**Kick-off: table-top companion robot**

University groups and care homes running companion trials need a robot that people accept in a living room. We will build a humanoid bust: cloth-covered shoulders, and a head that turns and nods towards whoever speaks. The face is white and plain apart from what the camera needs. Volume is 20 a year.

**Targets**
- At most 450 mm wide, 430 mm high and 250 mm deep in any pose, and under 4 kg, so one person can carry it.
- Turns at least 70° each way, and crosses from one side to the other within 2 s.
- From a 0.75 m table, keeps faces 0.8 to 1.8 m above the floor in view at 1 m.
- Holds a conversation at 3 m.
- Survives a hand leaning on the crown with 100 N in any pose.
- No gap at the neck admits a 5 mm probe. Where a finger can be caught elsewhere, the static force stays under 50 N.
- A stop control at the back ends all motion and leaves the computer running. It survives a 150 N slap.
- Runs from a 12 V outside adapter and draws 60 W at most. Rooms are at 10 to 30 °C.
- Users reach the electronics with hex keys, without disturbing the head.

**Given interface**

The software team's depth camera measures 90 × 25 × 25 mm. It has two M3 threads 45 mm apart in its back, a USB-C socket and a field of 87° × 58°, which must stay clear.

**Cost**

Aim for €2,500 a robot in parts and labour, with at most €5,000 of tooling in all.

We are a small robot builder with a general machine shop and an electronics bench. Local suppliers offer moulding, casting, sheet work, several kinds of printing, machining, forming, painting and textile work.

# The design

**1. What the room asks of the head**

The camera sits 280 mm above the table, so 1.03 m above the floor. A face at 1.8 m and 1 m away is atan(0.77/1) = 38° up, but half the camera's field is only 29°. So the nod has to aim the camera as well. I choose 20° each way, which reaches 49° and brings faces nearer the picture's middle. Yaw is 80° each way at up to 120°/s, so 140° takes 1.2 s plus ramps.

The worst load is the hand on a tilted crown. I assume it lands 70 mm off the pitch axis: 100 N × 0.07 m = 7 N m.

**2. A hollow neck beside its motor**

A servo directly under the neck has fewer parts. But its output bearing would carry the hand's moment, and the leads would have to wind round the outside. I set the yaw servo 48 mm to one side and drive a hollow shaft through two 48-tooth, module 1 gears.

- **Torque.** About 1 kg at an 80 mm radius of gyration, brought to 2.1 rad/s in 0.1 s, needs 0.13 N m. The servo's rated 0.7 N m leaves 0.65 N m after the gears, so no further reduction is needed. At 1:1 its absolute sensor reads the neck's angle directly.
- **Teeth.** Stall gives 1.9 N m / 24 mm = 79 N. Over a 10 mm face that is 79/(10 × 1 × 0.4) = 20 MPa, which acetal, with a strength of about 65 MPa, bears at the servo's gear. The neck's gear is aluminium because its screws also clamp the retaining ring.
- **Bearings.** Two 35 × 47 × 7 mm bearings stand 40 mm apart. The hand can lie 95 mm ahead of the neck, so each takes 9.5 N m / 40 mm = 240 N. The shaft's 35/25 mm section sees 3 MPa.
- **Stops.** A hardened pin meets rubber-faced posts at 85°.

A folded 2 mm aluminium tower carries housing and servo. It needs no tooling, and its front leg also holds the power board.

**3. A nod that does not hang on the servo**

The pitch axis lies 25 mm ahead of the neck, under the head's centre of mass. With a 0.55 kg head and its centre of mass an estimated 45 mm above the axis and 6 mm off it, the weight asks 5.4 N × (45 sin 20° + 6) mm = 0.12 N m. The servo is rated at 0.7 N m.

Hanging the head on the servo's horn would load its small bearing. Instead, a hub runs in a 20 × 27 × 4 mm bearing on the right, and a flanged 5 × 16 × 5 mm bearing floats by at least 1 mm each way on the left. Only the right one locates the head sideways. The servo hangs on the hub, and its rubber grommets take only the torque.

The leaning hand overpowers the servo's 2 N m stall. Two fingers on the yoke then stop the head through rubber rings, 47 mm from the axis: 7 N m / (2 × 0.047 m) = 74 N each. Where the 6 mm thick right finger leaves its round boss it is about 18 mm wide, and sees about 6 MPa. Sintered PA12 bears that, at about 45 MPa.

**4. Closing the neck against fingers**

A bellows would wrinkle and load the servo. The neck's top is a 46 mm radius ball about the pitch axis, and the head runs 2 mm outside it. The nape curves about the same axis, so nodding does not close that gap. The collar clears the neck by (67.6 − 64)/2 = 1.8 mm.

**5. A plain face that still sees**

The camera lies behind a slot 141 × 21 mm. The face's ridge stands 21 mm ahead of a pupil I assume 3 mm behind the glass, where the field needs 21 × tan 29° = 11.6 mm above the centre. Straight lips give 10.5 mm and would cut it. A 5° flare gives 12.6 mm.

**6. Shoulders that speak, breathe and open**

Microphones go high in the chest, each sealed to its own port. Two 50 mm loudspeakers in closed boxes play through the front shoulders' cloth. A 40 mm fan draws air in through the rear shoulders and out at the back. At 32 W and an assumed 1.5 l/s, the air warms by 32/(1.2 × 1.5) = 18 K.

One closed torso could not pass the head, so it splits into front and back halves. Each half is a centre shell with two bonded shoulders. Two shoulder shapes serve all four corners.

The rear panel stays wired to the base when the back comes off. A slap on its stop button acts 35.5 mm above the base, mostly on the nearer foot: 150 N × 35.5 mm × 0.87 = 4.6 N m. Tipping about the foot's toe, that puts about 220 N on the outer M4 insert. So the wall is 5 mm thick there, with a rim and gussets.

**7. Power and leads**

Separate converters feed the computer at 5 V and the servos at 6 V. The button breaks only the servos' converter. Peak draw is 15 W for the computer with its camera and microphones, 27.6 W for two stalled servos and 13.2 W for amplifier and fan. With converters at 92% that makes 59.5 W, before the controller's own small draw. A slow 3.15 A fuse bears the half second of a stall.

The camera's and pitch servo's leads run down the neck in a smooth liner. Limited travel needs no slip ring. The camera's lead crosses the pitch joint in one free 73 mm bow between two clips.

**8. How each family is made**

At 20 a year, one mould for a head shell could take the whole €5,000. That decides against moulding.

- **Nylon powder printing:** head and torso shells, sleeve, yoke, frame. Bearing seats are printed small, then cut.
- **Turning, aluminium:** shaft, housing, hub, ring. Seats that must line up share a chucking.
- **Laser and bending:** tower, camera bracket, flat caps.
- **Routing:** the 8 mm ABS base.
- **Filament printing:** speaker boxes.
- **Resin printing:** slot fillers.
- **Hobbing:** both gears.
- **Laser cutting:** foam and rubber.
- **Heat-set knit:** covers.
- **Bought:** servos, bearings, camera, computer, amplifier, microphones, fan, fasteners.

**9. Order of assembly**

1. Fit sleeves, dowels, feet, computer and amplifier to the base.
2. Press the upper bearing onto the shaft by its inner ring. Build the housing, and mount it on the tower with wave washer, ring, gears and servo.
3. Screw the tower to the base, then add the power board and the rear panel.
4. Fit liner, sleeve and yoke. Clip the camera's lead before the pitch servo covers it.
5. Slide the servo onto the hub, then tighten its eyelets. Add frame and camera.
6. Slide in the front half and let it down onto its dowels.
7. Close the face, then the rear head shell.
8. Fit the back half. For service it comes off again by four screws from below.

**10. Check against the brief**

| Target | Verdict |
|---|---|
| Size | Met: 395 wide; 385 high, about 388 bowed; 208 deep, about 230 bowed |
| Mass under 4 kg | To be tested: estimate 3.2 kg |
| Turn and crossing | Met by calculation: 80° each way, and 140° in about 1.3 s |
| Faces in view | Met: 49° up against 38°; the lowest face, 13° down, is within the level camera's 29° |
| Clear camera field | Height: 12.6 mm against 11.6 mm, too close to call on an assumed pupil. Height and width to be tested; if the lips show, the flare must open further |
| Conversation at 3 m | To be tested |
| 100 N on the crown | Upright, the load passes 1 mm from the pitch axis; tilted, to be tested |
| Neck gaps | 1.8 to 2 mm nominal; to be probed through the whole nod |
| Caught finger | Under the chin as the head nods: met, 2 N m / 94 mm = 21 N static. Wedged between chin and shoulder as it turns: to be tested |
| Stop control | Computer keeps running: met. Head holding still without power or brake, and 150 N slap: to be tested |
| 12 V, 60 W | Not shown: 59.5 W calculated without the controller, so no reserve. Its 0.1 A adds 0.3 W at 3.3 V, or 1.2 W if dropped from 12 V. The servos' torque limits must come down to make room; then to be measured |
| 10 to 30 °C | To be tested |
| Access | Computer and amplifier: met, four screws. Power board: missed, since the front half must come off too, with the head tipped up. Before release the board must move to where the back half alone uncovers it, and room for it there has yet to be found |
| Cost and tooling | Not costed; printed shells and folded sheet avoid moulds, but parts, labour and tooling must be priced before release |

Trade-offs, some of them still open:
- The chin comes within about 12 mm of the cloth, so a finger can be caught there. Low torque is the protection, still unproven for a finger wedged as the head turns. Should that pass 50 N, the yaw servo's limit must be lowered.
- The four corner feet stand on toes of the base, which show about 16 mm beyond the cloth. With front feet under the chest, 75 mm ahead of the neck, a hand 95 mm ahead on a bowed head would tip with 100 N × 20 mm = 2.0 N m. The weight would hold with 31 N × 75 mm = 2.3 N m at best, less what the forward head takes off. On their toes the feet stand 95 mm ahead, right under that hand, which leaves it no arm to tip with. If one foot took all 100 N, its 30 mm wide toe would bend 24 mm further in, where the groove leaves 5 mm: 100 × 24 / (30 × 5² / 6) = 19 MPa, against about 40 MPa for ABS, and the plate beside the toe shares the load.
- The robot weighs 31 N, so a full slap shoves it along the table unless something holds it. Two screw clamps with rubber caps, which open 75 mm, come loose in its box. They grip the rear toes, right over their feet, to the table's edge. At 300 N each and an assumed friction of 0.3 they hold 2 × 300 N × 0.3 = 180 N against the slap's 150 N. The slap also tips about the front feet with 150 N × 45 mm = 6.8 N m. The weight takes at most 31 N × 95 mm = 2.9 N m of that, and the clamps the other 3.9 N m / 0.19 m = 21 N. So the robot must stand with its back at the table's edge, and the clamps come off before it is carried or opened. The buyer has yet to be asked whether that suits the trials.
- The camera lead's bow is short. Its bend life needs a test.

The model does not yet have the one change due before release: its power board is still on the tower's front leg. The clamps are not in its parts list yet either.

design.py (build123d, millimetres) builds the pieces and their assembly, and ends with product, the parts list, where each made piece names the folder of its shop programs. Its other words: bodies: what moves as one, the first standing still; joins: how the copies of a body hold; joints: a tree, each at 0 in the pose drawn; couples: gears, screws, belts and cables; cables: drawn only; order: each copy with the way it comes from, and how far; show: about six seconds of the product at work; yearly: how many are made in a year; spec: the ratings, loads, sizes and flows of such a product; drives: what moves each axis; tools: tool points with their payload. Part 1 of 3:

FILE: design.py
"""Humanoid bust social robot: a head that turns and nods on cloth-covered shoulders."""

import functools
import math
from itertools import pairwise

from build123d import *


# ---------------------------------------------------------------- axes
YAW_RANGE = 80  # each way; the stop pin meets its pads at 85
PITCH_RANGE, PITCH_PADS = 20, 21  # each way: the range, and where the frame meets its pads, which a stalled servo squeezes by 1 degree more
PIVOT_Y, PIVOT_Z = -25, 235  # the pitch axis lies ahead of the yaw axis, under the head's centre of mass

# ---------------------------------------------------------------- head
# Height, half width, depth ahead of and behind the widest line, y of that line, and how
# full the face is (under 2 it has a ridge)
HEAD = [
    (168, 0, 0, 0, -91, 2.0),
    (170, 14, 8, 8, -89, 2.0),
    (177, 25, 20, 16, -80, 1.9),
    (188, 35, 35, 26, -67, 1.7),
    (203, 46, 55, 48, -48, 1.6),
    (220, 58, 76, 73, -28, 1.6),
    (238, 67, 89, 79, -15, 1.7),
    (258, 71.5, 95, 81, -9, 1.8),
    (280, 73, 97, 82, -7, 1.9),
    (305, 73.5, 96, 83, -7, 1.9),
    (330, 72, 90, 80, -7, 1.9),
    (352, 64.5, 78, 70, -7, 2.0),
    (369, 48, 57, 52, -7, 2.0),
    (381, 25, 30, 27, -7, 2.0),
    (385, 0, 0, 0, -7, 2.0),
]
HEAD_SIDES, HEAD_WALL = 2.3, 3
SEAM = [(-20, 395), (-21, 300), (-28, 245), (-64, 176)]  # y, z of the face shell's edge
SEAM_GAP, LIP_LENGTH, LIP_WALL, LIP_PLAY, LIP_FROM = 0.5, 4, 1.6, 0.4, 222
THROAT_X, THROAT_FRONT = 39, (-27, 65)  # opening for the neck: half width, middle and reach of its front end
THROAT_BLEND = 1  # its rim is rounded
GUARD_Z, GUARD_T = 209, 2  # the floor that shuts the head round the neck
HOOK_Y, HOOK_Z, HOOK_W, HOOK_T, HOOK_BARB = -34, 373, 12, 3, 1.2  # snap hook under the crown
EYE_Z, SLOT_W, SLOT_H, SLOT_BLEND = 280, 141, 21, 1.2
SLOT_END = -44  # y of its round ends
FLARE_Y, FLARE = -80, 5  # ahead of this y its lips open by so many degrees, and leave the camera its field of 87 x 58
FILLER_FACE = [(39, -86.5), (57, -68), (68, -43)]  # x, y of the arc that a filler's face follows
FILLER_T, FILLER_PLAY, FILLER_LINE, FILLER_LINE_DEPTH = 2.5, 0.35, 1, 1.5
CAMERA_W, CAMERA_H, CAMERA_D, CAMERA_Y = 90, 25, 25, -61  # y of its back; the slot's lips hide its upper and lower edge
GLASS_W, GLASS_H, GLASS_T = 84, 18, 1
APERTURES = [(-36, 7), (-13, 10), (17, 10), (35, 7)]  # x and diameter
CAMERA_HOLES, CAMERA_THREAD, CAMERA_SOCKET_X = 45, 4, -37  # two M3, which take 3 mm of screw, and the USB-C socket at its back
WINDOW_W, POCKET_W, POCKET_H = 91, 93, 26
POCKET_Y = CAMERA_Y - CAMERA_D - 0.5  # the pocket takes the case's full section up to its front
GASKET_Y, GASKET_T, GASKET_RIM, GASKET_GRIP = -70, 2, 3, 0.8  # a foam ring behind the pocket hugs the case

# ---------------------------------------------------------------- head frame, from the pivot
SHEET_T, BEND_R = 2, 2  # of all sheet metal
CHEEK_X, CHEEK_T, CHEEK_R, CHEEK_LEAD = 33, 8, 13, 1
PLATE_Y, PLATE_T, PLATE_W, PLATE_Z = -17, 4, 104, (18, 79)
FACE_SCREWS = [(x, z) for x in (-46, 46) for z in (23, 73)]
RAIL_Z, RAIL_SCREWS = 61, [(-14, -18), (14, -18)]
POST_FROM, POST_Y, POST_SCREWS = 33, 70, [(-37.5, 48), (37.5, 48)]
HEAD_CLIP, HEAD_CLIP_DIP = (-11, 23), 40  # x, z of the cable clip's screw on the plate's front; the camera's lead leaves it to the right, so many degrees downward
BRACKET_W, BRACKET_BELOW, BRACKET_END = 56, 8, -35  # camera bracket: width, reach under the screws, y of its end
BRACKET_TOP, BRACKET_SLOT = PIVOT_Z + RAIL_Z + SHEET_T - EYE_Z, 2
PIVOT_SEAT, PIVOT_SEAT_L = 15.93, 4
PIVOT_SHOULDER, PIVOT_FLOAT = 8, 1  # the left bearing floats on its screw's shoulder, so far from the yoke
BUSH_D, BUSH_HOLE, BUSH_FLANGE_D, BUSH_FLANGE_T = 12, 11.9, 15, 1  # that screw seats on a knurled bush, which runs through the yoke's arm
DRIVE_BORE, DRIVE_D, DRIVE_W = 20, 27, 4  # 6704: it carries the drive side, and alone locates the head sideways
DRIVE_SEAT, DRIVE_LIP = 26.96, 25  # its seat in the yoke, and the bore of the lip and the keeper that hold its outer ring
HORN_X, HUB_D, HUB_SHOULDER_D, HUB_SHOULDER_T, HUB_PILOT_D, HUB_PILOT_H = 25, 20.01, 22, 1.5, 5.95, 0.8  # the hub between the horn's face and the right cheek
HUB_L, DRIVE_X = CHEEK_X - HORN_X, HORN_X + HUB_SHOULDER_T
KEEPER_X, KEEPER_T, KEEPER_D, KEEPER_TOP, KEEPER_PCD, KEEPER_ANGLES = DRIVE_X + DRIVE_W, 1.5, 45, 6, 36, (200, 270, 340)
SADDLE_D = 23.4  # the cheek's saddle lies on the hub and against the bearing's inner ring
FINGER_LEAN, FINGER_ROOT, FINGER_NECK, FINGER_H = 15, 21, 11, 44  # each arm of the yoke ends in a stop finger: its widths, and the height of its shoulder
TIP_X, TIP_W, TIP_T, BUMPER_WALL = 24.5, 9, 5, 2  # a rubber ring sits on each finger's tip
STOP_BAR = 8  # the rings meet a square bar of the frame behind them, and two lugs ahead

# ---------------------------------------------------------------- torso
# Height and half width at the side, height and half depth at the middle, and how full
# the section is at the middle and at the side
TORSO = [
    (3, 179, 3, 80, 3.0, 2.1),
    (10, 186.5, 10, 84.5, 3.0, 2.1),
    (21, 194.5, 21, 89, 3.0, 2.1),
    (42, 197.5, 38, 90, 3.0, 2.1),
    (70, 192.5, 55, 89, 3.0, 2.0),
    (88, 183, 66, 87, 2.9, 1.9),
    (106, 165, 79, 83, 2.7, 1.8),
    (116, 146, 90, 77.5, 2.5, 1.7),
    (120, 127, 99, 72, 2.3, 1.6),
    (123, 106, 108, 66, 2.2, 1.6),
    (127, 88, 118, 59, 2.1, 1.6),
    (134, 67, 130, 51, 2.0, 1.7),
    (143, 53, 142, 45.5, 2.0, 1.9),
    (154, 45, 154, 42, 2.0, 2.0),
    (166, 40, 166, 40, 2.0, 2.0),
    (178, 37.5, 178, 37.5, 2.0, 2.0),
]
HEM_Z, COLLAR_Z = 7, 172  # lower and upper edge of the cloth
CLOTH_T, GLUE_T, TORSO_WALL = 0.4, 0.15, 3.5
CELL_W, CELL_H, CELL_OPEN = 6, 6.8, 0.47  # the knit: pitch across and up, and the open share of each
CELL_LEAST, CELL_MOST = 1, 0.58  # seen from the front no cell is narrower, nor more open
CELL_FACING = 0.3  # toward the shoulder seams, where the cloth turns further away, the cells are drawn to their least width
SEAM_BAND = 7  # beside the shoulder seams the glue fills the cells
SHELL_DEPTH, SHELL_Z = CLOTH_T + GLUE_T, HEM_Z + 0.5
JOINT_X, LAP_LENGTH, LAP_WALL, LAP_PLAY, LAP_FROM = 74, 6, 2, 0.4, 21  # where chest and shoulder shells meet
PARTING, TONGUE_Z, HALF_LIFT = CLOTH_T, (132, 160), 3  # each half ends so far from the middle; the tongue that lines them up; their way out of the groove
CHEST_SCREW, SHOULDER_SCREW = (66, -68), (166, -14)  # at the front, on the right side
SHOULDER_PIN, BOSS_W, PIN_BOSS_W, BOSS_H = (163, -25), 13, 8, 10  # a dowel of the base locates each shoulder
HALF_SCREWS = [(s * x, y) for x, y in (CHEST_SCREW, SHOULDER_SCREW) for s in (1, -1)]
TORSO_SCREWS = HALF_SCREWS + [(-x, -y) for x, y in HALF_SCREWS]
TORSO_PINS = [(a * SHOULDER_PIN[0], b * SHOULDER_PIN[1]) for a in (1, -1) for b in (1, -1)]
COLLAR_BORE, COLLAR_SEAT, COLLAR_D, COLLAR_T, COLLAR_SKIRT = 67.6, 70.6, 77, 1.2, 6
HATCH_W, HATCH_Z, HATCH_R, HATCH_PLAY, HATCH_HEM = 108, 62, 8, 0.8, 0.6  # opening for the rear panel, and the cloth's edge beside it

# ---------------------------------------------------------------- base
BASE_ARCS = [(1750, 2), (225, 18), (97, 45), (55, 25)]  # radius and turn of a quarter's arcs: 380 x 176
BASE_T, FOOT_D, FOOT_H, FOOT_RECESS, FOOT_SUNK = 8, 12, 3, 13, 1.5
DECK = FOOT_H - FOOT_SUNK + BASE_T  # height of its upper face
GROOVE_FROM, GROOVE_W, GROOVE_DEPTH = 1.5, 12, 3  # takes the hem and the shells' rims with 1.5 of play each way
TOE_X, TOE_W, TOE_END, TOE_R = 85, 30, 104, 4  # four toes reach out: the front feet stand under a hand on the bowed head, and the rear toes take the table clamps
FEET = [(x, y) for x in (-TOE_X, TOE_X) for y in (-95, 95)] + [(-179, 0), (179, 0)]  # close to the edge all round
BASE_SLEEVE_D, BASE_SLEEVE_HOLE, HEAD_RECESS, HEAD_SUNK = 6, 5.9, 11, 3  # each torso screw clamps a steel sleeve against its insert's flange
BASE_PIN_L, BASE_PIN_SUNK, BASE_PIN_POINT, BASE_PIN_SLIP = 8, 5.5, 0.9, 3.3  # each dowel's hole ends in the drill's point
CSK_D, CSK_SUNK = 9, 0.1  # ISO 10642 M4

# ---------------------------------------------------------------- yaw joint
TOWER_X, TOWER_Y, TOWER_Z, TOWER_FOOT = (-42, 82), 42, 102, 60
TOWER_WINDOWS = [(20, 1, 42, 76, 44), (82, -1, 64, 36, 36)]  # x, leg (rear or front), z, width and height of the ways for cables
WINDOW_R = 6
TOWER_SCREWS = [(x, y) for x in (-20, 70) for y in (-52, 52)]
TOWER_CLIPS = [(-28, 1, 82), (74, -1, 38)]  # x, leg and z of the camera's and the pitch servo's clips, both on the outside
BEARING_BORE, BEARING_D, BEARING_W, BEARING_SPAN = 35, 47, 7, 40  # 6807: the outer rings sit in 47 H7
TIGHT_SEAT, SLIDING_SEAT = 35.01, 34.98  # 35 k6 for the upper inner ring; 35 g6 for the lower, which the wave washer moves
HOUSING_D, HOUSING_WAIST, HOUSING_FLANGE, HOUSING_LIP, LIP_BORE = 65, 52, 13, 2, 43
HOUSING_H = HOUSING_LIP + BEARING_SPAN + BEARING_W
SPIGOT_D, SPIGOT_HOLE, SPIGOT_H, HOUSING_PCD = 46, 46.3, 1.8, 54
HOUSING_THREAD, GEAR_THREAD = (3, 0.5, 7.5, 10), (2.5, 0.45, 8.5, 10.5)  # size, pitch, depth tapped and drilled
HOUSING_ANGLES, STOP_ANGLES, CAP_ANGLES = (0, 180), (82, -82), (60, 180, 300)
CAP_D, CAP_PCD = 68, 59  # a driver 9 across passes the shaft's flange on its way to the cap's screws
SPACER_D, SPACER_BORE = 46.9, 43.5
SHAFT_Z, SHAFT_BORE, SHAFT_D = 97.5, 25, 38
SHAFT_SHOULDER = TOWER_Z + HOUSING_H - SHAFT_Z
SHAFT_STEP = SHAFT_SHOULDER - BEARING_W - 1  # where the sliding seat ends
SHAFT_FLANGE_D, SHAFT_FLANGE_T, SHAFT_TOP, SHAFT_PILOT_D, SHAFT_PILOT_H, SHAFT_PCD = 50, 6, 186, 29.95, 4.5, 42
WASHER_GAP, WASHER_FREE, WASHER_T, WASHER_WAVES = 1.5, 2, 0.5, 4  # the wave washer presses with 45 N
RETAINER_D, RETAINER_CUP, RETAINER_FLOOR, STOP_PIN_Z, STOP_PIN_FROM = 40.95, 35.05, 9.5, 6.5, 13.5
PIN_D, PIN_HOLE, PIN_SLIP = 3, 2.98, 3.1  # all dowels are pressed into reamed holes; the yoke slips over its own
RETAINER_Z = SHAFT_Z - RETAINER_FLOOR
RETAINER_H = TOWER_Z + HOUSING_LIP - WASHER_GAP - RETAINER_Z
POST_D, POST_H, POST_BORE, POST_FLANGE_D, POST_FLANGE_T, PAD_D, PAD_T = 5.5, 8, 3.2, 7.5, 1, 9, 6
MODULE, TEETH, FACE_W, BACKLASH, GEAR_RECESS = 1, 48, 10, 0.12, 1.5
LIMITER_D, LIMITER_L, LIMITER_HOLE = 4.5, 8, 4.4  # a steel sleeve takes the clamp of each screw that passes torque through plastic
HORN_RECESS = FACE_W - LIMITER_L
NECK_GEAR_SEAT, GEAR_PCD, SERVO_GEAR_SEAT, SERVO_GEAR_BORE = 41.05, 30, 20.1, 6
GEAR_CENTRES = MODULE * TEETH
GEAR_Z = RETAINER_Z + GEAR_RECESS - FACE_W
LINER_D, LINER_BORE, LINER_FLANGE_D, LINER_FLANGE_T, LINER_BLEND = 24.5, 20.5, 29, 1, 1.4  # a nylon tube keeps the leads off the metal of the neck's bore
LINER_L = SHAFT_TOP + SHAFT_PILOT_H - GEAR_Z + 3
CHAMFER = 0.5

# Standard-size servo, from its output axis and the underside of its tabs: holes on 48 x 10
SERVO_L, SERVO_W, SERVO_MID, SERVO_BELOW, SERVO_ABOVE, SERVO_TAB = 40, 20, 10, 28, 10, 3
SERVO_HOLES = [(SERVO_MID + x, y) for x in (-24, 24) for y in (-5, 5)]
TAB_HOLE, GROMMET_D, GROMMET_LIP = 4.5, 7, 1
EYELET_D, EYELET_BORE, EYELET_FLANGE, EYELET_PLAY = 3, 2.5, 0.5, 0.5  # the pitch servo's grommets slide so far each way on their eyelets
EYELET_L = SERVO_TAB + 2 * (GROMMET_LIP + EYELET_PLAY) + EYELET_FLANGE
EYELET_Z = EYELET_L - GROMMET_LIP - EYELET_PLAY  # the face that they stand on
HORN_D, HORN_T, HORN_Z, HORN_PCD = 20, 4, 18, 14
SERVO_END, SERVO_PLAY = SERVO_MID - SERVO_L / 2, 0.3
BOOT_D, BOOT_L, BOOT_Z = 4.5, 3, -24  # its lead leaves that end through a rubber boot
SERVO_Z = GEAR_Z + HORN_RECESS - HORN_Z
MOUNT_H, MOUNT_SLOT, MOUNT_SCREWS = TOWER_Z - SHEET_T - SERVO_Z, 1, [(x, y) for x in (2, 22) for y in (-31, 31)]

# ---------------------------------------------------------------- neck
SLEEVE_D, SLEEVE_FROM = 64, 166
SLEEVE_WALL, SLEEVE_WEB, PILOT_PLAY = 2, 2.5, 0.25
BALL_R, BALL_PLAY = 46, 2  # its top is a ball about the pitch axis, and the head runs so far from it
NAPE_R, NAPE_ARM = THROAT_X - BALL_PLAY, 35  # behind, a round nape curves about the same axis, so that this gap stays the same as the head nods
BALL_RIM, RIM_RISE_Y, BALL_BLEND = (-7, 22), 3, 8  # height of the rim over the pivot, in front and behind, and where it starts to rise
ACCESS_D, PIVOT_NOTCH_R = 7, 19
YOKE_Z, YOKE_FOOT_D, YOKE_FOOT_T, YOKE_T = SHAFT_TOP + SLEEVE_WEB, 57, LIMITER_L - SLEEVE_WEB, 6
YOKE_ANGLES, YOKE_PLAY = (70, 135, 225, 290), 1.5  # its screws lie between its arms, which keep so far from the sleeve's wall
ARM_T, ARM_R, ARM_HAUNCH = 9, 11, 4  # of the left arm
SHELF_W, SHELF_Z, SHELF_T = 20, -27, 7  # from the pivot: a shelf ties the arms and carries the clips of both leads
YOKE_CLIPS = [(-7, y) for y in (-14.5, -3.5)]  # their screws: the servo's lead in front, the camera's under the servo, which leaves its loop room
PITCH_SERVO_X = HORN_X - HORN_Z

# ---------------------------------------------------------------- electrics
STANDOFF_H, PCB_T = 6, 1.6
BOARD_AT, BOARD_L, BOARD_W, BOARD_CORNER = (11, 50), 100, 64, 3  # x, z: it stands on the outside of the tower's front leg
BOARD_HOLES = [(x, y) for x in (-46, 46) for y in (-28, 28)]
BOARD_NUTS = [(BOARD_AT[0] + x, BOARD_AT[1] + z) for x, z in BOARD_HOLES]
EARTH_HOLE = 1  # this hole is plated, and grounds the tower through its standoff
# Sockets of the power board: JST series, ways, x, y, turn. Only the two servos, which share one bus, have the same plug
SOCKETS = {"supply": ("VH", 2, -18, 25, 0), "stop": ("VH", 3, 20, 25, 0), "fan": ("PH", 2, -34, 26, 0), "amplifier": ("XH", 2, 44, 18, 90),
           "computer": ("XH", 6, -44, -12, 90), "yaw": ("XH", 3, 16, -27, 0), "pitch": ("XH", 3, 31, -27, 0)}
JST = {"PH": (2, 3.9, 4.5, 6, 8), "XH": (2.5, 4.9, 5.8, 7, 10), "VH": (3.96, 3.9, 8.5, 9, 16)}  # pitch, length beyond the pins, width, height, height with plug
JST_HOLE = {"PH": 0.75, "XH": 1, "VH": 1.7}
COMPUTER_AT, COMPUTER_HOLES = (-114, 15), [(x, y) for x in (-39, 19) for y in (-24.5, 24.5)]  # holes on 58 x 49
USB_X, USB_PORTS = 44.5, {"camera": (-1, 13.5), "microphones": (-19, 13.5)}  # USB-A mouths: y, z
HEADER_AT = (-10, 24.5)
AMPLIFIER_AT, AMPLIFIER_HOLES = (122, 14), [(x, y) for x in (-23, 23) for y in (-14, 14)]
SPEAKER_X, SPEAKER_Y, SPEAKER_Z, SPEAKER_FRAME, SPEAKER_PITCH = 114, -53, 34, 53, 42  # z above the base
SPEAKER_TERMINAL = 19.5  # above its axis
FOAM_T, FOAM_STOP, FOAM_STOP_D = 2, 1.4, 7  # the loudspeaker lies between four stops of its box and four of its shoulder, which leave gasket and seal squeezed by 30%
BOX_W, BOX_D, BOX_WALL = 56, 36, 4
DUCT_BORE, DUCT_D, DUCT_BOSS_D = 49, 57, 9  # loudspeaker and box are screwed to a duct in the shoulder, and come off with the front half
SPEAKER_FRAME_T = 2
DUCT_Y = SPEAKER_Y - SPEAKER_FRAME_T - 2 * FOAM_STOP
MIC_Y, MIC_Z, MIC_TILT = -61, 93, 33  # the array lies along the upper chest
MIC_SCREWS, MIC_PORTS = [(-30, 0), (30, 0)], [(x, 0) for x in (-45, -15, 15, 45)]
MIC_L, MIC_W, MIC_SEAT_W, PORT_D, MIC_ROOM_D = 102, 22, 14, 5, 6
PANEL_Y, PANEL_T = 78, 2.5
PANEL_RIM_T, PANEL_RIM, PANEL_TOE, PANEL_FOOT_W, PANEL_BLEND = 3, 12, 50, 11, 1.5  # a rim round the panel runs out in two gussets, on feet that reach forward to this y
PANEL_PAD_X, PANEL_PAD_T = 17.5, 5  # from this x on, under stop button and fuse, the wall is so thick
PANEL_FOOT_X = (HATCH_W - PANEL_FOOT_W) / 2
PANEL_SCREWS = [(s * PANEL_FOOT_X, y) for s in (-1, 1) for y in (56, 69)]
TOWER_NOTCH = (PANEL_FOOT_W + 2, TOWER_FOOT - PANEL_TOE + 1)  # width and depth of the room for the right foot
FAN_AT, FAN_W, FAN_T, FAN_PITCH, FAN_DUCT = (-30, 38), 40, 10, 32, 5
JACK_AT, ROCKER_AT, BUTTON_AT, FUSE_AT = (4, 23), (6, 47), (36, 45), (27, 23)

M2_5_CLEAR, M3_CLOSE, M3_CLEAR, M4_CLEAR = 2.7, 3.2, 3.4, 4.5
INSERT_M3, INSERT_L, CLINCH_M3, CLINCH_M4 = 4, 6, 4.2, 5.4  # holes for inserts and clinch nuts
INSERT_M2, SHORT_INSERT_L = 3, 4
FLANGED_L, FLANGE_T = 8, 0.8
FLANGED = {3: (INSERT_M3, INSERT_L, 6), 4: (5.6, FLANGED_L, 8)}  # body, length and flange of the inserts under wide holes: the mating piece bears on the flange
UP, DOWN = (Align.CENTER, Align.CENTER, Align.MIN), (Align.CENTER, Align.CENTER, Align.MAX)
CORNERS = (45, 135, 225, 315)


def polar(diameter, angles):
    return [(diameter / 2 * math.cos(math.radians(a)), diameter / 2 * math.sin(math.radians(a))) for a in angles]


def square(pitch, at=(0, 0)):
    return [(at[0] + x * pitch / 2, at[1] + y * pitch / 2) for x in (-1, 1) for y in (-1, 1)]


def front(y):
    """Sketch plane at y with x across and z up; it extrudes forward."""
    return Plane.XZ.offset(-y)


def half_section(*corners):
    """Sketch of a turned piece from (radius, height) corners."""
    with BuildSketch(Plane.XZ) as sketch:
        with BuildLine():
            Polyline(*corners, close=True)
        make_face()
    return sketch.sketch


def flanged_hole(d, depth):
    """The room of a flanged insert, which runs up from the origin."""
    body, _, flange = FLANGED[d]
    with BuildPart() as hole:
        Cylinder(body / 2, depth, align=UP)
        Cylinder(flange / 2, FLANGE_T, align=UP)
    return hole.part


BASE_SCREWS = TOWER_SCREWS + PANEL_SCREWS
STANDOFFS = [(a + x, b + y) for (a, b), holes in ((COMPUTER_AT, COMPUTER_HOLES), (AMPLIFIER_AT, AMPLIFIER_HOLES)) for x, y in holes]
MICROPHONES = Pos(0, MIC_Y, MIC_Z) * Rot(90 - MIC_TILT, 0, 0)


# ================================================================ the two skins
def faired(rows, level=()):
    """The row at any share of the way, on a smooth curve through all rows; the columns in level start and end flat."""
    steps = [math.dist(a[:3], b[:3]) for a, b in pairwise(rows)]
    rates = [[(v - u) / h for u, v in zip(a, b)] for (a, b), h in zip(pairwise(rows), steps)]
    slopes = [[0.0] * len(rows[0]) for _ in rows]
    for _ in range(40):
        for end, near in ((0, 1), (-1, -2)):
            slopes[end] = [0 if i in level else (3 * r - s) / 2 for i, (r, s) in enumerate(zip(rates[end], slopes[near]))]
        for k, (g, h) in enumerate(pairwise(steps), 1):
            slopes[k] = [(h * (3 * p - a) + g * (3 * q - b)) / (2 * (g + h)) for p, q, a, b in zip(rates[k - 1], rates[k], slopes[k - 1], slopes[k + 1])]

    def row(share):
        if not 0 <= share <= 1:
            end = -(share > 1)
            return [v + (share + end) * sum(steps) * p * (i < 4) for i, (v, p) in enumerate(zip(rows[end], slopes[end]))]
        s, k = share * sum(steps), 0
        while k < len(steps) - 1 and s > steps[k]:
            s, k = s - steps[k], k + 1
        t, h = s / steps[k], steps[k]
        return [(1 + 2 * t) * (1 - t) ** 2 * a + t * (1 - t) ** 2 * h * p + t * t * (3 - 2 * t) * b + t * t * (t - 1) * h * q
                for a, b, p, q in zip(rows[k], rows[k + 1], slopes[k], slopes[k + 1])]
    return row


HEAD_ROW, TORSO_ROW = faired(HEAD, level=(0, 4, 5)), faired(TORSO)


def oval(angle, middle, side):
    """Point of a unit superellipse, at an angle from the front; its fullness changes from the middle to the side."""
    s, c = math.sin(math.radians(angle)), math.cos(math.radians(angle))
    n = side + (middle - side) * c * c
    r = (abs(s) ** n + abs(c) ** n) ** (-1 / n)
    return r * s, r * c


def on_head(share, angle):
    z, half, ahead, behind, widest, face = HEAD_ROW(share)
    forward = math.cos(math.radians(angle)) > 0
    x, y = oval(angle, face if forward else 2.1, HEAD_SIDES)
    return Vector(half * x, widest - y * (ahead if forward else behind), z)


def on_torso(share, angle):
    side_z, half, middle_z, depth, middle, side = TORSO_ROW(share)
    x, y = oval(angle, middle, side)
    return Vector(half * x, -depth * y, middle_z + (side_z - middle_z) * x * x)


def inward(surface, share, angle):
    up, across = surface(share + 0.002, angle) - surface(share - 0.002, angle), surface(share, angle + 3) - surface(share, angle - 3)
    return up.cross(across).normalized()


def torso_share(z):
    """The share of the way at which the middle of the chest has this height."""
    low, high = 0, 1
    for _ in range(30):
        share = (low + high) / 2
        low, high = (share, high) if TORSO_ROW(share)[2] < z else (low, share)
    return share


@functools.cache
def skin(surface, depth=0, sections=36, points=48):
    """The solid within a skin, or within what lies depth under it, lofted through its sections."""
    rings = []
    for k in range(sections):
        share = 0.005 + 0.99 * k / (sections - 1)
        ring = [surface(share, a) + inward(surface, share, a) * depth for a in (150 + 360 * i / points for i in range(points))]
        if k in (0, sections - 1):
            z = sum(p.Z for p in ring) / points
            ring = [Vector(p.X, p.Y, z) for p in ring]
        rings.append(Wire([Edge.make_spline(ring, periodic=True, parameters=list(range(points + 1)))]))
    return Solid.make_loft(rings)


# ================================================================ head
def beside_seam(start, end, above=0):
    """What lies between two copies of the seam, shifted back by start and by end."""
    with BuildPart() as zone:
        with BuildSketch(Plane.YZ):
            with BuildLine():
                edges = []
                for shift in (start, end):
                    points = [(y + shift, z) for y, z in SEAM]
                    edges.append(Spline(*points) if abs(shift) < 50 else Line((shift, SEAM[0][1]), (shift, 160)))
                Line(edges[0] @ 0, edges[1] @ 0)
                Polyline(edges[0] @ 1, (SEAM[-1][0] + (start + end) / 20, 150), edges[1] @ 1)
            make_face()
        extrude(amount=90, both=True)
        if above:
            split(bisect_by=Plane.XY.offset(above))
    return zone.part


def throat(top):
    """The opening under the jaw, long enough for neck and collar as the head nods."""
    y, reach = THROAT_FRONT
    with BuildPart() as opening:
        with BuildSketch(Plane.XY.offset(160)):
            with Locations((0, y)):
                Ellipse(THROAT_X, reach)
                Rectangle(2 * THROAT_X + 2, 2 * reach, align=(Align.CENTER, Align.MIN), mode=Mode.SUBTRACT)
        extrude(amount=top - 160)
    return opening.part


@functools.cache
def head_body():
    """The solid head with its opening for the neck, which runs back round the pitch axis as the nape does; its rim is rounded."""
    with BuildPart() as opening:
        with BuildSketch(Plane.XY.shift_origin((0, PIVOT_Y, 0)).offset(PIVOT_Z)):
            SlotCenterToCenter(2 * NAPE_ARM, 2 * THROAT_X, rotation=90)
            split(bisect_by=Plane.XZ)
        revolve(axis=Axis((0, PIVOT_Y, PIVOT_Z), (1, 0, 0)))
        with Locations((0, PIVOT_Y, PIVOT_Z + THROAT_X)):
            Box(100, 200, 100, align=UP, mode=Mode.SUBTRACT)
        split(bisect_by=front(THROAT_FRONT[0]), keep=Keep.BOTTOM)
        add(throat(GUARD_Z - 1))
    with BuildPart() as head:
        add(skin(on_head))
        add(opening.part, mode=Mode.SUBTRACT)
        outside = head.faces().sort_by(SortBy.AREA)[-1]
        fillet([edge for edge in head.edges(Select.NEW) if edge in outside.edges()], THROAT_BLEND)
    return head.part


def neck_body(inset, blend=0):
    """What lies so far under the neck's skin, from the pitch axis: the ball, the nape, which starts as a smaller ball on the yaw axis, and the upright neck."""
    start = Plane.XY.rotated((-math.degrees(math.acos(-PIVOT_Y / NAPE_ARM)), 0, 0))
    with BuildSketch(start) as nape:
        with Locations((0, NAPE_ARM)):
            Circle(NAPE_R - inset)
        split(bisect_by=front(NAPE_ARM / 3), keep=Keep.BOTTOM)
    with BuildPart() as solid:
        revolve(nape.sketch, Axis.X, 90)
        revolve(nape.sketch.split(Plane.YZ), Axis((0, 0, 0), start.y_dir), 180)
        Sphere(BALL_R - inset, rotation=(0, -90, 0))
        if blend:
            fillet(solid.edges(Select.NEW).filter_by(lambda e: e.center().Z < 1), blend)
        with Locations((0, -PIVOT_Y, SLEEVE_FROM - PIVOT_Z)):
            Cylinder(SLEEVE_D / 2 - inset, GUARD_Z - SLEEVE_FROM, rotation=(0, 0, 90), align=UP)
        if blend:
            fillet(solid.edges(Select.NEW).filter_by(GeomType.LINE, reverse=True), blend)
    return solid.part


def filler_band(start, end):
    """Plan of the curved band that lies between two depths behind the right filler's face."""
    arc = Edge.make_three_point_arc(*FILLER_FACE)
    with BuildSketch(Plane.XY.offset(EYE_Z)) as band:
        with BuildLine():
            arcs = [ThreePointArc(*[Vector(p) + (arc.arc_center - Vector(p)).normalized() * depth for p in FILLER_FACE]) for depth in (start, end)]
            Line(arcs[0] @ 0, arcs[1] @ 0)
            Line(arcs[0] @ 1, arcs[1] @ 1)
        make_face()
    return band.sketch


def slot_prism(width, height, y, length):
    with BuildPart() as prism:
        with BuildSketch(front(y)):
            with Locations((0, EYE_Z)):
                SlotOverall(width, height)
        extrude(amount=length)
    return prism.part


def slot_ends(inset):
    """What lies behind the eye slot's two round ends, or a line so far inside them."""
    with BuildPart() as ends:
        with BuildSketch(Plane.YZ):
            with Locations((SLOT_END - SLOT_H / 2, EYE_Z)):
                Rectangle(SLOT_H, 2 * SLOT_H, align=(Align.MIN, Align.CENTER))
                Circle(SLOT_H / 2 - inset, mode=Mode.SUBTRACT)
        extrude(amount=SLOT_W, both=True)
    return ends.part


def camera_room():
    """Pocket for the camera's case and window for its rim."""
    return [slot_prism(POCKET_W, POCKET_H, POCKET_Y, -30), slot_prism(WINDOW_W, SLOT_H - 0.4, POCKET_Y + 1, 30)]


def make_face_shell():
    with BuildPart() as mouth:
        add(slot_prism(SLOT_W, SLOT_H, -20, 100))
        with BuildSketch(Plane.YZ):
            lip, rise = SLOT_H / 2, 35 * math.tan(math.radians(FLARE))
            with Locations((FLARE_Y, EYE_Z)):
                Polygon((0, -lip), (0, lip), (-35, lip + rise), (-35, -lip - rise), align=None)
        extrude(amount=(SLOT_W - SLOT_H) / 2 - 2, both=True)
    with BuildPart() as slot:  # the eye slot, down to the floor behind the fillers
        extrude(filler_band(-20, FILLER_T), amount=SLOT_H, both=True)
        mirror(about=Plane.YZ)
        with Locations((0, POCKET_Y - 10, EYE_Z)):
            Box(2 * FILLER_FACE[0][0] + 4, 30, 2 * SLOT_H)
        add(mouth.part, mode=Mode.INTERSECT)
        add(slot_ends(0), mode=Mode.SUBTRACT)
    with BuildPart() as inside:
        extrude(filler_band(-8, FILLER_T + HEAD_WALL), amount=POCKET_H / 2 + HEAD_WALL, both=True)
        with BuildSketch(Plane.XY.offset(EYE_Z)):  # the wall that closes the slot's end
            with Locations((SLOT_W / 2 + 1, FILLER_FACE[-1][1])):
                Rectangle(14, 8)
        extrude(amount=POCKET_H / 2 + HEAD_WALL, both=True)
        mirror(about=Plane.YZ)
        with Locations((0, POCKET_Y - 7, EYE_Z)):
            Box(POCKET_W - 4, 30, POCKET_H + 2 * HEAD_WALL)
        add(slot_prism(POCKET_W + 2 * GASKET_RIM + 1, POCKET_H + 2 * GASKET_RIM + 1, GASKET_Y, 12))  # seat of the camera's gasket
        with Locations((0, PIVOT_Y, GUARD_Z)):  # the floor runs close round the neck's ball, so no finger gets into the head
            Box(130, 180, GUARD_T, align=UP)
        with BuildSketch(front(PIVOT_Y + PLATE_Y - PLATE_T)):  # bosses for the frame's screws
            with Locations([(x, PIVOT_Z + z) for x, z in FACE_SCREWS]):
                Circle(4.5)
        extrude(amount=50)
        with Locations((0, HOOK_Y + 2.5, HOOK_Z)):  # catch for the rear shell's hook
            Box(HOOK_W + 4, 5, 15, align=UP)
    with BuildPart() as face:
        add(head_body())
        add(beside_seam(-120, 0), mode=Mode.INTERSECT)
        add(slot.part, mode=Mode.SUBTRACT)
        fillet(face.faces().sort_by(SortBy.AREA)[-1].inner_wires()[0].edges(), SLOT_BLEND)  # the slot's rim
        add(skin(on_head, HEAD_WALL) - inside.part, mode=Mode.SUBTRACT)
        add(camera_room(), mode=Mode.SUBTRACT)
        with Locations((0, PIVOT_Y, PIVOT_Z)):
            Sphere(BALL_R + BALL_PLAY, rotation=(0, 0, 90), mode=Mode.SUBTRACT)
        with BuildSketch(front(PIVOT_Y + PLATE_Y - PLATE_T)):
            with Locations([(x, PIVOT_Z + z) for x, z in FACE_SCREWS]):
                Circle(INSERT_M3 / 2)
        extrude(amount=INSERT_L + 2, mode=Mode.SUBTRACT)
    return face.part


def make_rear_shell():
    posts = [(x, PIVOT_Z + z) for x, z in POST_SCREWS]
    with BuildPart() as inside:
        with BuildSketch(front(PIVOT_Y + POST_Y)):
            with Locations(posts):
                Circle(5.5)
        extrude(amount=-40)
        with BuildSketch(Plane.YZ):  # snap hook: it leads in at 20 degrees, and lets go at 50 under a pull of 10 N
            top = HOOK_Z - 0.05
            Polygon((8, 390), (2, 390), (2, top + 2), (0, top), (HOOK_Y, top), (HOOK_Y - 1, HOOK_Z + HOOK_BARB), (HOOK_Y - 2.5, HOOK_Z + HOOK_BARB),
                    (HOOK_Y - 7.5, top - 0.6), (HOOK_Y - 7.5, top - HOOK_T), (8, top - HOOK_T), align=None)
        extrude(amount=HOOK_W / 2, both=True)
        with Locations((0, PIVOT_Y, GUARD_Z + GUARD_T)):  # the jaws are solid up to the face's floor, and carry it on beside the neck
            Box(130, 180, 50, align=DOWN)
    with BuildPart() as lip:
        add(skin(on_head, HEAD_WALL + LIP_PLAY))
        add(beside_seam(-LIP_LENGTH, 2, LIP_FROM + 1), mode=Mode.INTERSECT)
    with BuildPart() as root:  # the wall is thicker where the lip starts
        add(beside_seam(-LIP_LENGTH - 1, 4, LIP_FROM))
        add(skin(on_head, HEAD_WALL + LIP_PLAY + LIP_WALL), mode=Mode.SUBTRACT)
    with BuildPart() as rear:
        add(head_body())
        add(beside_seam(SEAM_GAP, 120), mode=Mode.INTERSECT)
        add(lip.part)
        add(skin(on_head, HEAD_WALL) - root.part - inside.part, mode=Mode.SUBTRACT)
        add(inside.part & Solid.make_box(2 * HOOK_W, -HOOK_Y + 10, 8, Plane((-HOOK_W, HOOK_Y - 10, HOOK_Z - 4))))
        with Locations((0, PIVOT_Y, PIVOT_Z)):  # the jaws run clear of the neck's ball, and pass it on their way in
            Sphere(BALL_R + BALL_PLAY, rotation=(0, -90, 0), mode=Mode.SUBTRACT)
            Cylinder(BALL_R + 0.5, BALL_R, rotation=(90, 0, 90), align=UP, mode=Mode.SUBTRACT)
        with BuildSketch(front(PIVOT_Y + POST_Y)):
            with Locations(posts):
                Circle(M3_CLEAR / 2)
        extrude(amount=-4, mode=Mode.SUBTRACT)
        with BuildSketch(front(PIVOT_Y + POST_Y + 4)):
            with Locations(posts):
                Circle(3.5)
        extrude(amount=-40, mode=Mode.SUBTRACT)
    return rear.part


def make_slot_filler():
    with BuildPart() as line:
        extrude(filler_band(-1, FILLER_LINE_DEPTH), amount=FILLER_LINE / 2, both=True)
        split(bisect_by=Plane.YZ.offset(WINDOW_W / 2 + 4))
    with BuildPart() as filler:
        extrude(filler_band(0, FILLER_T - 0.05), amount=SLOT_H, both=True)
        add(slot_prism(SLOT_W - 5, SLOT_H - 2 * FILLER_PLAY, -20, 100), mode=Mode.INTERSECT)
        add([slot_prism(POCKET_W, POCKET_H, -20, 100), slot_ends(FILLER_PLAY), line.part], mode=Mode.SUBTRACT)
    return filler.part


def make_camera_gasket():
    with BuildPart() as gasket:
        with BuildSketch():
            SlotOverall(POCKET_W + 2 * GASKET_RIM, POCKET_H + 2 * GASKET_RIM)
            SlotOverall(CAMERA_W - 2 * GASKET_GRIP, CAMERA_H - 2 * GASKET_GRIP, mode=Mode.SUBTRACT)
        extrude(amount=GASKET_T)
    return gasket.part


def make_camera_bracket():  # from the middle of the camera's back
    top, end = BRACKET_TOP, BRACKET_END - CAMERA_Y
    with BuildPart() as bracket:
        with BuildSketch(Plane.YZ) as side:
            Polygon((0, -BRACKET_BELOW), (SHEET_T, -BRACKET_BELOW), (SHEET_T, top - SHEET_T), (end, top - SHEET_T), (end, top), (0, top), align=None)
            fillet(side.vertices().filter_by(lambda v: abs(v.X) + abs(v.Y - top) < 0.01), BEND_R + SHEET_T)
            fillet(side.vertices().filter_by(lambda v: abs(v.X - SHEET_T) + abs(v.Y - top + SHEET_T) < 0.01), BEND_R)
        extrude(amount=BRACKET_W / 2, both=True)
        with BuildSketch(Plane.XZ):
            with GridLocations(CAMERA_HOLES, 1, 2, 1):
                Circle(M3_CLEAR / 2)
        extrude(amount=-SHEET_T, mode=Mode.SUBTRACT)
        with BuildSketch(Plane.XY.offset(top)):  # slots set the camera's depth in its pocket
            with Locations([(x, PIVOT_Y + y - CAMERA_Y) for x, y in RAIL_SCREWS]):
                SlotCenterToCenter(BRACKET_SLOT, M3_CLEAR, rotation=90)
        extrude(amount=-SHEET_T, mode=Mode.SUBTRACT)
    return bracket.part


def make_head_frame():  # from the pivot
    post_z = POST_SCREWS[0][1]
    ahead, behind = (Rot(0, 0, -FINGER_LEAN - s * PITCH_PADS) * Pos(s * (TIP_W / 2 + BUMPER_WALL + STOP_BAR / 2), FINGER_H + PAD_T / 2) for s in (-1, 1))
    with BuildPart() as frame:
        with BuildSketch(Plane.YZ.offset(CHEEK_X)):
            Polygon((-CHEEK_R + 1, 0), (CHEEK_R - 1, 0), (17, 12), (POST_FROM + 10, 28), (POST_FROM + 10, post_z + 4), (-3, RAIL_Z), (PLATE_Y, RAIL_Z),
                    (PLATE_Y, PLATE_Z[0] + 2), align=None)
            Circle(CHEEK_R)
            with Locations((9, 37)):
                Circle(11, mode=Mode.SUBTRACT)
        extrude(amount=CHEEK_T)
        with BuildSketch(Plane.YZ.offset(CHEEK_X)):  # the stops of the nod lie flat against the rings on the yoke's fingers; the bar also ties the cheeks
            with Locations(behind):
                RectangleRounded(STOP_BAR, STOP_BAR, 1)
        extrude(amount=-CHEEK_X)
        with BuildSketch(Plane.YZ.offset(CHEEK_X)):
            with Locations(ahead):
                RectangleRounded(STOP_BAR, STOP_BAR, 1)
        extrude(amount=TIP_X - BUMPER_WALL - CHEEK_X)
        with BuildSketch(Plane.XZ):  # lead-in of the fork
            with Locations((CHEEK_X, -CHEEK_R)):
                Polygon((-CHEEK_LEAD, 6), (-CHEEK_LEAD, -3), (2 * CHEEK_LEAD, -3), align=None)
        extrude(amount=CHEEK_R, both=True, mode=Mode.SUBTRACT)
        with BuildSketch(front(POST_Y)):  # posts for the rear shell
            with Locations(POST_SCREWS[1]):
                Circle(4.4)
        extrude(amount=POST_Y - POST_FROM)
        mirror(about=Plane.YZ)
        with BuildSketch(front(PLATE_Y)):
            with Locations((0, sum(PLATE_Z) / 2)):
                RectangleRounded(PLATE_W, PLATE_Z[1] - PLATE_Z[0], 6)
            with Locations((0, RAIL_Z + 15)):  # room for the bracket
                Rectangle(BRACKET_W + 1, 30, mode=Mode.SUBTRACT)
            with Locations((0, RAIL_Z - 20)):  # a finger's way to the camera's lead
                RectangleRounded(44, 20, 4, mode=Mode.SUBTRACT)
            with Locations(FACE_SCREWS):
                Circle(M3_CLEAR / 2, mode=Mode.SUBTRACT)
        extrude(amount=PLATE_T)
        with Locations((0, RAIL_SCREWS[0][1], RAIL_Z)):
            Box(2 * CHEEK_X, 10, 9, align=DOWN)
        with Locations([(x, y, RAIL_Z) for x, y in RAIL_SCREWS]):
            Cylinder(INSERT_M3 / 2, 9, align=DOWN, mode=Mode.SUBTRACT)
        with Locations(front(PLATE_Y - PLATE_T) * Pos(HEAD_CLIP)):
            Cylinder(4.5, INSERT_L + 1, align=DOWN)
            Cylinder(INSERT_M3 / 2, INSERT_L + 1, align=DOWN, mode=Mode.SUBTRACT)
        with Locations([front(POST_Y) * Pos(p) for p in POST_SCREWS]):
            Cylinder(INSERT_M3 / 2, INSERT_L + 2, align=UP, mode=Mode.SUBTRACT)
        with BuildSketch(Plane.YZ.offset(CHEEK_X)):  # the saddle that drops onto the hub
            Circle(SADDLE_D / 2)
            Circle(DRIVE_BORE / 2 + 0.1, mode=Mode.SUBTRACT)
            split(bisect_by=Plane.XZ, keep=Keep.BOTTOM)
        extrude(amount=KEEPER_X - CHEEK_X)
        with BuildSketch(Plane.YZ.offset(CHEEK_X)):
            with Locations(polar(HORN_PCD, CORNERS)):
                Circle(LIMITER_HOLE / 2)
        extrude(amount=CHEEK_T, mode=Mode.SUBTRACT)
        with Locations(Plane.YZ.offset(-CHEEK_X)):  # seat of the flanged F625 bearing, reamed through
            Cylinder(PIVOT_SEAT / 2, CHEEK_T, align=DOWN, mode=Mode.SUBTRACT)
        with Locations(Plane.YZ.offset(-CHEEK_X - PIVOT_SEAT_L)):
            Cylinder(9.4, CHEEK_T, align=DOWN, mode=Mode.SUBTRACT)
            Cone(PIVOT_SEAT / 2 + 0.3, PIVOT_SEAT / 2 - 0.1, 0.4, align=UP, mode=Mode.SUBTRACT)
    return frame.part


# ================================================================ neck
def make_neck_sleeve():  # from the yaw axis, at the pivot's height
    web, pilot = SHAFT_TOP - PIVOT_Z, SHAFT_PILOT_D / 2 + PILOT_PLAY
    (low, high), ahead, behind = BALL_RIM, PIVOT_Y - BALL_R - 1, PIVOT_Y + NAPE_ARM + NAPE_R + 1
    outside, inside = (neck_body(inset, BALL_BLEND + inset) for inset in (0, SLEEVE_WALL))
    with BuildPart() as sleeve:
        with Locations((0, PIVOT_Y, 0)):
            add(outside)
            add(inside, mode=Mode.SUBTRACT)
        with BuildSketch(Plane.YZ):  # the rim rises behind, so that no gap opens for a finger as the head bows
            Polygon((ahead, low), (RIM_RISE_Y, low), (behind, high), (behind, 2 * BALL_R), (ahead, 2 * BALL_R), align=None)
            with Locations((PIVOT_Y, 0)):  # notches clear the cheeks, and let a driver reach the screws round the pivot
                Circle(PIVOT_NOTCH_R)
        extrude(amount=BALL_R + 1, both=True, mode=Mode.SUBTRACT)
        with BuildSketch(Plane.YZ):  # and the servo's lower rear one
            with Locations([(PIVOT_Y + y, z) for y, z in SERVO_HOLES if z < 0 < y]):
                SlotCenterPoint((0, 10), (0, 0), ACCESS_D)
        extrude(amount=-BALL_R - 1, mode=Mode.SUBTRACT)
        with BuildSketch(Plane.XY.offset(web)):  # the web lies between the shaft's flange and the yoke
            Circle(SLEEVE_D / 2 - 1)
            Circle(pilot, mode=Mode.SUBTRACT)
            with Locations(polar(SHAFT_PCD, YOKE_ANGLES)):
                Circle(LIMITER_D / 2 + PILOT_PLAY, mode=Mode.SUBTRACT)
            with Locations(polar(SHAFT_PCD, [90])):  # for the dowel
                Circle(M3_CLEAR / 2, mode=Mode.SUBTRACT)
        extrude(amount=SLEEVE_WEB)
    return sleeve.part

def make_neck_yoke():  # from the pivot
    foot, pilot, axis = YOKE_Z - PIVOT_Z, SHAFT_PILOT_D / 2 + PILOT_PLAY, -PIVOT_Y
    ahead, behind, top = SERVO_MID - 29, SERVO_MID + 29, SERVO_W / 2
    left, fork, lean = PIVOT_FLOAT - CHEEK_X, PITCH_SERVO_X + EYELET_Z, Rot(0, 0, -FINGER_LEAN)
    with BuildSketch() as arm:
        Polygon((axis - 20, foot + 1), (axis + 16, foot + 1), (axis + 16, -28), (12, 6), (1 - ARM_R, 0), (1 - ARM_R, SHELF_Z - SHELF_T), align=None)
    with BuildSketch() as finger:
        with Locations(lean):
            Polygon((-FINGER_ROOT / 2, 0), (FINGER_ROOT / 2 + 4, 0), (FINGER_NECK / 2, FINGER_H), (-FINGER_NECK / 2, FINGER_H), align=None)
    with BuildPart() as room:  # inside the sleeve, and above its rim
        add(neck_body(SLEEVE_WALL + YOKE_PLAY))
        with Locations((0, 0, BALL_RIM[0])):
            Box(100, 120, 80, align=UP)
    with BuildPart() as yoke:
        with BuildSketch(Plane.YZ.offset(fork)) as plate:  # the servo drops into an open fork, its tabs and lead beside the plate
            Polygon((axis - 20, foot + 1), (axis + 23, foot + 1), (axis + 23, -20), (behind, top), (ahead, top), (ahead, SHELF_Z - SHELF_T), align=None)
            fillet(plate.vertices().group_by(Axis.Y)[-1], 3)
            with Locations((SERVO_MID, 0)):
                Rectangle(SERVO_L + 4 * SERVO_PLAY, SERVO_W + 4 * SERVO_PLAY, mode=Mode.SUBTRACT)
            chamfer(plate.vertices().group_by(Axis.Y)[-1].sort_by(Axis.X)[1:3], 1)
        extrude(amount=YOKE_T)
        with BuildSketch(Plane.YZ.offset(fork + YOKE_T)):  # the right arm is one block with that plate, open above for the horn
            add(arm.sketch)
            Circle(KEEPER_D / 2)
            split(bisect_by=front(top))
            SlotCenterPoint((0, top), (0, 0), HORN_D + 4 * SERVO_PLAY, mode=Mode.SUBTRACT)
        extrude(amount=TIP_X - fork - YOKE_T)
        for start, end, radius in ((TIP_X, KEEPER_X, KEEPER_D / 2), (left, left + ARM_T, ARM_R)):
            with BuildSketch(Plane.YZ.offset(start)):
                add(arm.sketch + finger.sketch)
                Circle(radius)
            extrude(amount=end - start)
        for start in (TIP_X, -TIP_X - TIP_T):
            with BuildSketch(Plane.YZ.offset(start)):
                with Locations(lean * Pos(0, FINGER_H)):
                    RectangleRounded(TIP_W, 2 * PAD_T + 1, 0.5)
            extrude(amount=TIP_T)
        with BuildSketch(Plane.YZ.offset(left + ARM_T)):  # under the servo the left arm is thicker
            add(arm.sketch)
            split(bisect_by=front(-top - 2))
        extrude(amount=ARM_HAUNCH)
        with Locations((left + ARM_T, ahead, SHELF_Z - SHELF_T)):
            Box(fork - left - ARM_T, SHELF_W, SHELF_T, align=Align.MIN)
        add(room.part, mode=Mode.INTERSECT)
        with Locations([(x, y, SHELF_Z) for x, y in YOKE_CLIPS]):
            Cylinder(INSERT_M3 / 2, SHELF_T, align=DOWN, mode=Mode.SUBTRACT)
        with Locations([Plane.YZ.offset(fork) * Pos(p) for p in SERVO_HOLES]):
            Cylinder(INSERT_M2 / 2, SHORT_INSERT_L + 1, align=UP, mode=Mode.SUBTRACT)
        with Locations(Plane.YZ.offset(KEEPER_X)):  # the seats of bearing and bush are cut in line
            Cylinder(DRIVE_SEAT / 2, DRIVE_W, align=DOWN, mode=Mode.SUBTRACT)
            Cone(DRIVE_SEAT / 2 - 0.1, DRIVE_SEAT / 2 + 0.3, 0.4, align=DOWN, mode=Mode.SUBTRACT)
            Cylinder(DRIVE_LIP / 2, KEEPER_X - TIP_X + 1, align=DOWN, mode=Mode.SUBTRACT)
            with Locations(polar(KEEPER_PCD, KEEPER_ANGLES)):
                Cylinder(INSERT_M3 / 2, INSERT_L + 2, align=DOWN, mode=Mode.SUBTRACT)
        with Locations(Plane.YZ.offset(left + ARM_T)):
            Cylinder(BUSH_HOLE / 2, ARM_T, align=DOWN, mode=Mode.SUBTRACT)
            Cylinder(BUSH_FLANGE_D / 2 + 0.3, BUSH_FLANGE_T, align=DOWN, mode=Mode.SUBTRACT)
        with Locations((0, axis, foot)):
            Cylinder(YOKE_FOOT_D / 2, YOKE_FOOT_T, align=UP)
            Cylinder(LINER_BORE / 2 + 1, YOKE_FOOT_T, align=UP, mode=Mode.SUBTRACT)
            Cylinder(pilot, SHAFT_PILOT_H - SLEEVE_WEB + LINER_FLANGE_T + PILOT_PLAY, align=UP, mode=Mode.SUBTRACT)
            Cone(pilot + 0.5, pilot - 0.1, 0.6, align=UP, mode=Mode.SUBTRACT)
            with Locations(polar(SHAFT_PCD, YOKE_ANGLES)):
                Cylinder(LIMITER_HOLE / 2, YOKE_FOOT_T, align=UP, mode=Mode.SUBTRACT)
            with Locations(polar(SHAFT_PCD, [90])):
                Cylinder(PIN_SLIP / 2, YOKE_FOOT_T, align=UP, mode=Mode.SUBTRACT)
        fillet(yoke.edges().filter_by(GeomType.CIRCLE).filter_by(lambda e: abs(e.radius - LINER_BORE / 2 - 1) < 0.01).sort_by(Axis.Z)[-1], 0.7)
    return yoke.part


def make_pitch_hub():  # from the face that lies on the horn, in whose recess its pilot centres
    c, journal, shoulder, pilot = CHAMFER, HUB_D / 2, HUB_SHOULDER_D / 2, HUB_PILOT_D / 2
    with BuildPart() as hub:
        revolve(half_section((0, -HUB_PILOT_H), (pilot - 0.3, -HUB_PILOT_H), (pilot, 0.3 - HUB_PILOT_H), (pilot, 0), (shoulder, 0), (shoulder, HUB_SHOULDER_T),
                             (journal, HUB_SHOULDER_T), (journal, HUB_L - c), (journal - c, HUB_L), (0, HUB_L)), Axis.Z)
        with Locations(polar(HORN_PCD, CORNERS)):
            Cylinder(M3_CLOSE / 2, HUB_L, align=UP, mode=Mode.SUBTRACT)
    return hub.part


def make_bearing_keeper():  # open above for the frame's saddle
    with BuildPart() as keeper:
        with BuildSketch() as outline:
            Circle(KEEPER_D / 2)
            split(bisect_by=front(KEEPER_TOP))
            SlotCenterPoint((0, KEEPER_TOP), (0, 0), DRIVE_LIP, mode=Mode.SUBTRACT)
            fillet(outline.vertices().group_by(Axis.Y)[-1], 1)
            with Locations(polar(KEEPER_PCD, KEEPER_ANGLES)):
                Circle(M3_CLOSE / 2, mode=Mode.SUBTRACT)
        extrude(amount=KEEPER_T)
    return keeper.part


def make_pivot_bush():  # from its flange; tapped M4 through
    c, body, flange = CHAMFER, BUSH_D / 2, BUSH_FLANGE_D / 2
    with BuildPart() as bush:
        revolve(half_section((2, 0), (flange, 0), (flange, BUSH_FLANGE_T), (body, BUSH_FLANGE_T), (body, ARM_T - c), (body - c, ARM_T), (2, ARM_T)), Axis.Z)
    return bush.part


def make_nod_pad():
    with BuildPart() as pad:
        with BuildSketch():
            RectangleRounded(TIP_T + 2 * BUMPER_WALL, TIP_W + 2 * BUMPER_WALL, 1)
            Rectangle(TIP_T, TIP_W, mode=Mode.SUBTRACT)
        extrude(amount=PAD_T)
    return pad.part


def make_bore_liner():  # from the underside of its flange, which lies between shaft and yoke
    c, bore, out, flange = 0.3, LINER_BORE / 2, LINER_D / 2, LINER_FLANGE_D / 2
    with BuildPart() as liner:
        revolve(half_section((bore, -LINER_L), (out - c, -LINER_L), (out, c - LINER_L), (out, 0), (flange, 0), (flange, LINER_FLANGE_T), (bore, LINER_FLANGE_T)), Axis.Z)
        fillet(liner.edges().filter_by(GeomType.CIRCLE).group_by(SortBy.RADIUS)[0], LINER_BLEND)
    return liner.part


def tapped(d, pitch, depth, drilled):
    """Section of a blind tapped hole that runs down from the origin."""
    core = (d - pitch) / 2
    return half_section((0, 0), (d / 2, 0), (d / 2, -depth), (core, -depth), (core, -drilled), (0, -drilled - 0.6 * core))


def tap_body(*sizes):
    with BuildPart() as hole:
        revolve(tapped(*sizes), Axis.Z)
    return hole.part


def make_neck_shaft():  # from its lower end
    c, bore, top = CHAMFER, SHAFT_BORE / 2, SHAFT_TOP - SHAFT_Z
    end, seat, neck, flange, pilot = (d / 2 for d in (SLIDING_SEAT, TIGHT_SEAT, SHAFT_D, SHAFT_FLANGE_D, SHAFT_PILOT_D))
    with BuildPart() as shaft:
        revolve(half_section((bore, c), (bore + c, 0), (end - c, 0), (end, c), (end, SHAFT_STEP), (seat, SHAFT_STEP + c), (seat, SHAFT_SHOULDER),
                             (neck, SHAFT_SHOULDER), (neck, top - SHAFT_FLANGE_T), (flange - c, top - SHAFT_FLANGE_T), (flange, top - SHAFT_FLANGE_T + c),
                             (flange, top - c), (flange - c, top), (pilot, top), (pilot, top + SHAFT_PILOT_H - c), (pilot - c, top + SHAFT_PILOT_H),
                             (bore + c, top + SHAFT_PILOT_H), (bore, top + SHAFT_PILOT_H - c)), Axis.Z)
        with Locations((0, 0, top)):
            with Locations(polar(SHAFT_PCD, YOKE_ANGLES)):  # M3
                Cylinder(1.5, SHAFT_FLANGE_T, align=DOWN, mode=Mode.SUBTRACT)
            with Locations(polar(SHAFT_PCD, [90])):
                Cylinder(PIN_HOLE / 2, SHAFT_FLANGE_T, align=DOWN, mode=Mode.SUBTRACT)
        with Locations([Pos(p) * Rot(180, 0, 0) for p in polar(GEAR_PCD, CORNERS)]):
            add(tap_body(*GEAR_THREAD), mode=Mode.SUBTRACT)
    return shaft.part


def make_bearing_housing():  # from the face that stands on the tower
    c, out, waist, seat, lip, spigot = CHAMFER, HOUSING_D / 2, HOUSING_WAIST / 2, BEARING_D / 2, LIP_BORE / 2, SPIGOT_D / 2
    with BuildPart() as housing:
        revolve(half_section((lip, -SPIGOT_H), (spigot - c, -SPIGOT_H), (spigot, c - SPIGOT_H), (spigot, 0), (out - c, 0), (out, c), (out, HOUSING_FLANGE),
                             (waist, HOUSING_FLANGE), (waist, HOUSING_H - HOUSING_FLANGE), (out, HOUSING_H - HOUSING_FLANGE), (out, HOUSING_H - c),
                             (out - c, HOUSING_H), (seat + c, HOUSING_H), (seat, HOUSING_H - c), (seat, HOUSING_LIP), (lip, HOUSING_LIP)), Axis.Z)
        with Locations([Pos(p) * Rot(180, 0, 0) for p in polar(HOUSING_PCD, HOUSING_ANGLES + STOP_ANGLES)]
                       + [Pos(x, y, HOUSING_H) for x, y in polar(CAP_PCD, CAP_ANGLES)]):
            add(tap_body(*HOUSING_THREAD), mode=Mode.SUBTRACT)
    return housing.part


def make_bearing_spacer():  # between the outer rings
    c, out, bore, length = CHAMFER, SPACER_D / 2, SPACER_BORE / 2, BEARING_SPAN - BEARING_W
    with BuildPart() as spacer:
        revolve(half_section((bore, 0), (out - c, 0), (out, c), (out, length - c), (out - c, length), (bore, length)), Axis.Z)
    return spacer.part


def make_bearing_cap():
    with BuildPart() as cap:
        with BuildSketch():
            Circle(CAP_D / 2)
            Circle(LIP_BORE / 2, mode=Mode.SUBTRACT)
            with Locations(polar(CAP_PCD, CAP_ANGLES)):
                Circle(M3_CLEAR / 2, mode=Mode.SUBTRACT)
        extrude(amount=SHEET_T)
    return cap.part


def make_retaining_ring():  # seats on the shaft's end, loads the wave washer and carries the stop pin
    c, out, bore, cup = CHAMFER, RETAINER_D / 2, SHAFT_BORE / 2, RETAINER_CUP / 2
    with BuildPart() as ring:
        revolve(half_section((bore, c), (bore + c, 0), (out - c, 0), (out, c), (out, RETAINER_H - c), (out - c, RETAINER_H), (cup + c, RETAINER_H),
                             (cup, RETAINER_H - c), (cup, RETAINER_FLOOR), (bore, RETAINER_FLOOR)), Axis.Z)
        with Locations(polar(GEAR_PCD, CORNERS)):
            Cylinder(M2_5_CLEAR / 2, RETAINER_FLOOR, align=UP, mode=Mode.SUBTRACT)
        with Locations(Plane.YZ * Pos(0, STOP_PIN_Z)):
            Cylinder(PIN_HOLE / 2, RETAINER_D, align=DOWN, mode=Mode.SUBTRACT)
    return ring.part


def make_stop_post():
    with BuildPart() as post:
        revolve(half_section((POST_BORE / 2, 0), (POST_FLANGE_D / 2, 0), (POST_FLANGE_D / 2, POST_FLANGE_T), (POST_D / 2, POST_FLANGE_T),
                             (POST_D / 2, POST_H - 0.3), (POST_D / 2 - 0.3, POST_H), (POST_BORE / 2, POST_H)), Axis.Z)
    return post.part


def make_stop_pad():
    with BuildPart() as pad:
        Cylinder(PAD_D / 2, PAD_T, align=UP)
        Cylinder(POST_D / 2, PAD_T, align=UP, mode=Mode.SUBTRACT)
    return pad.part
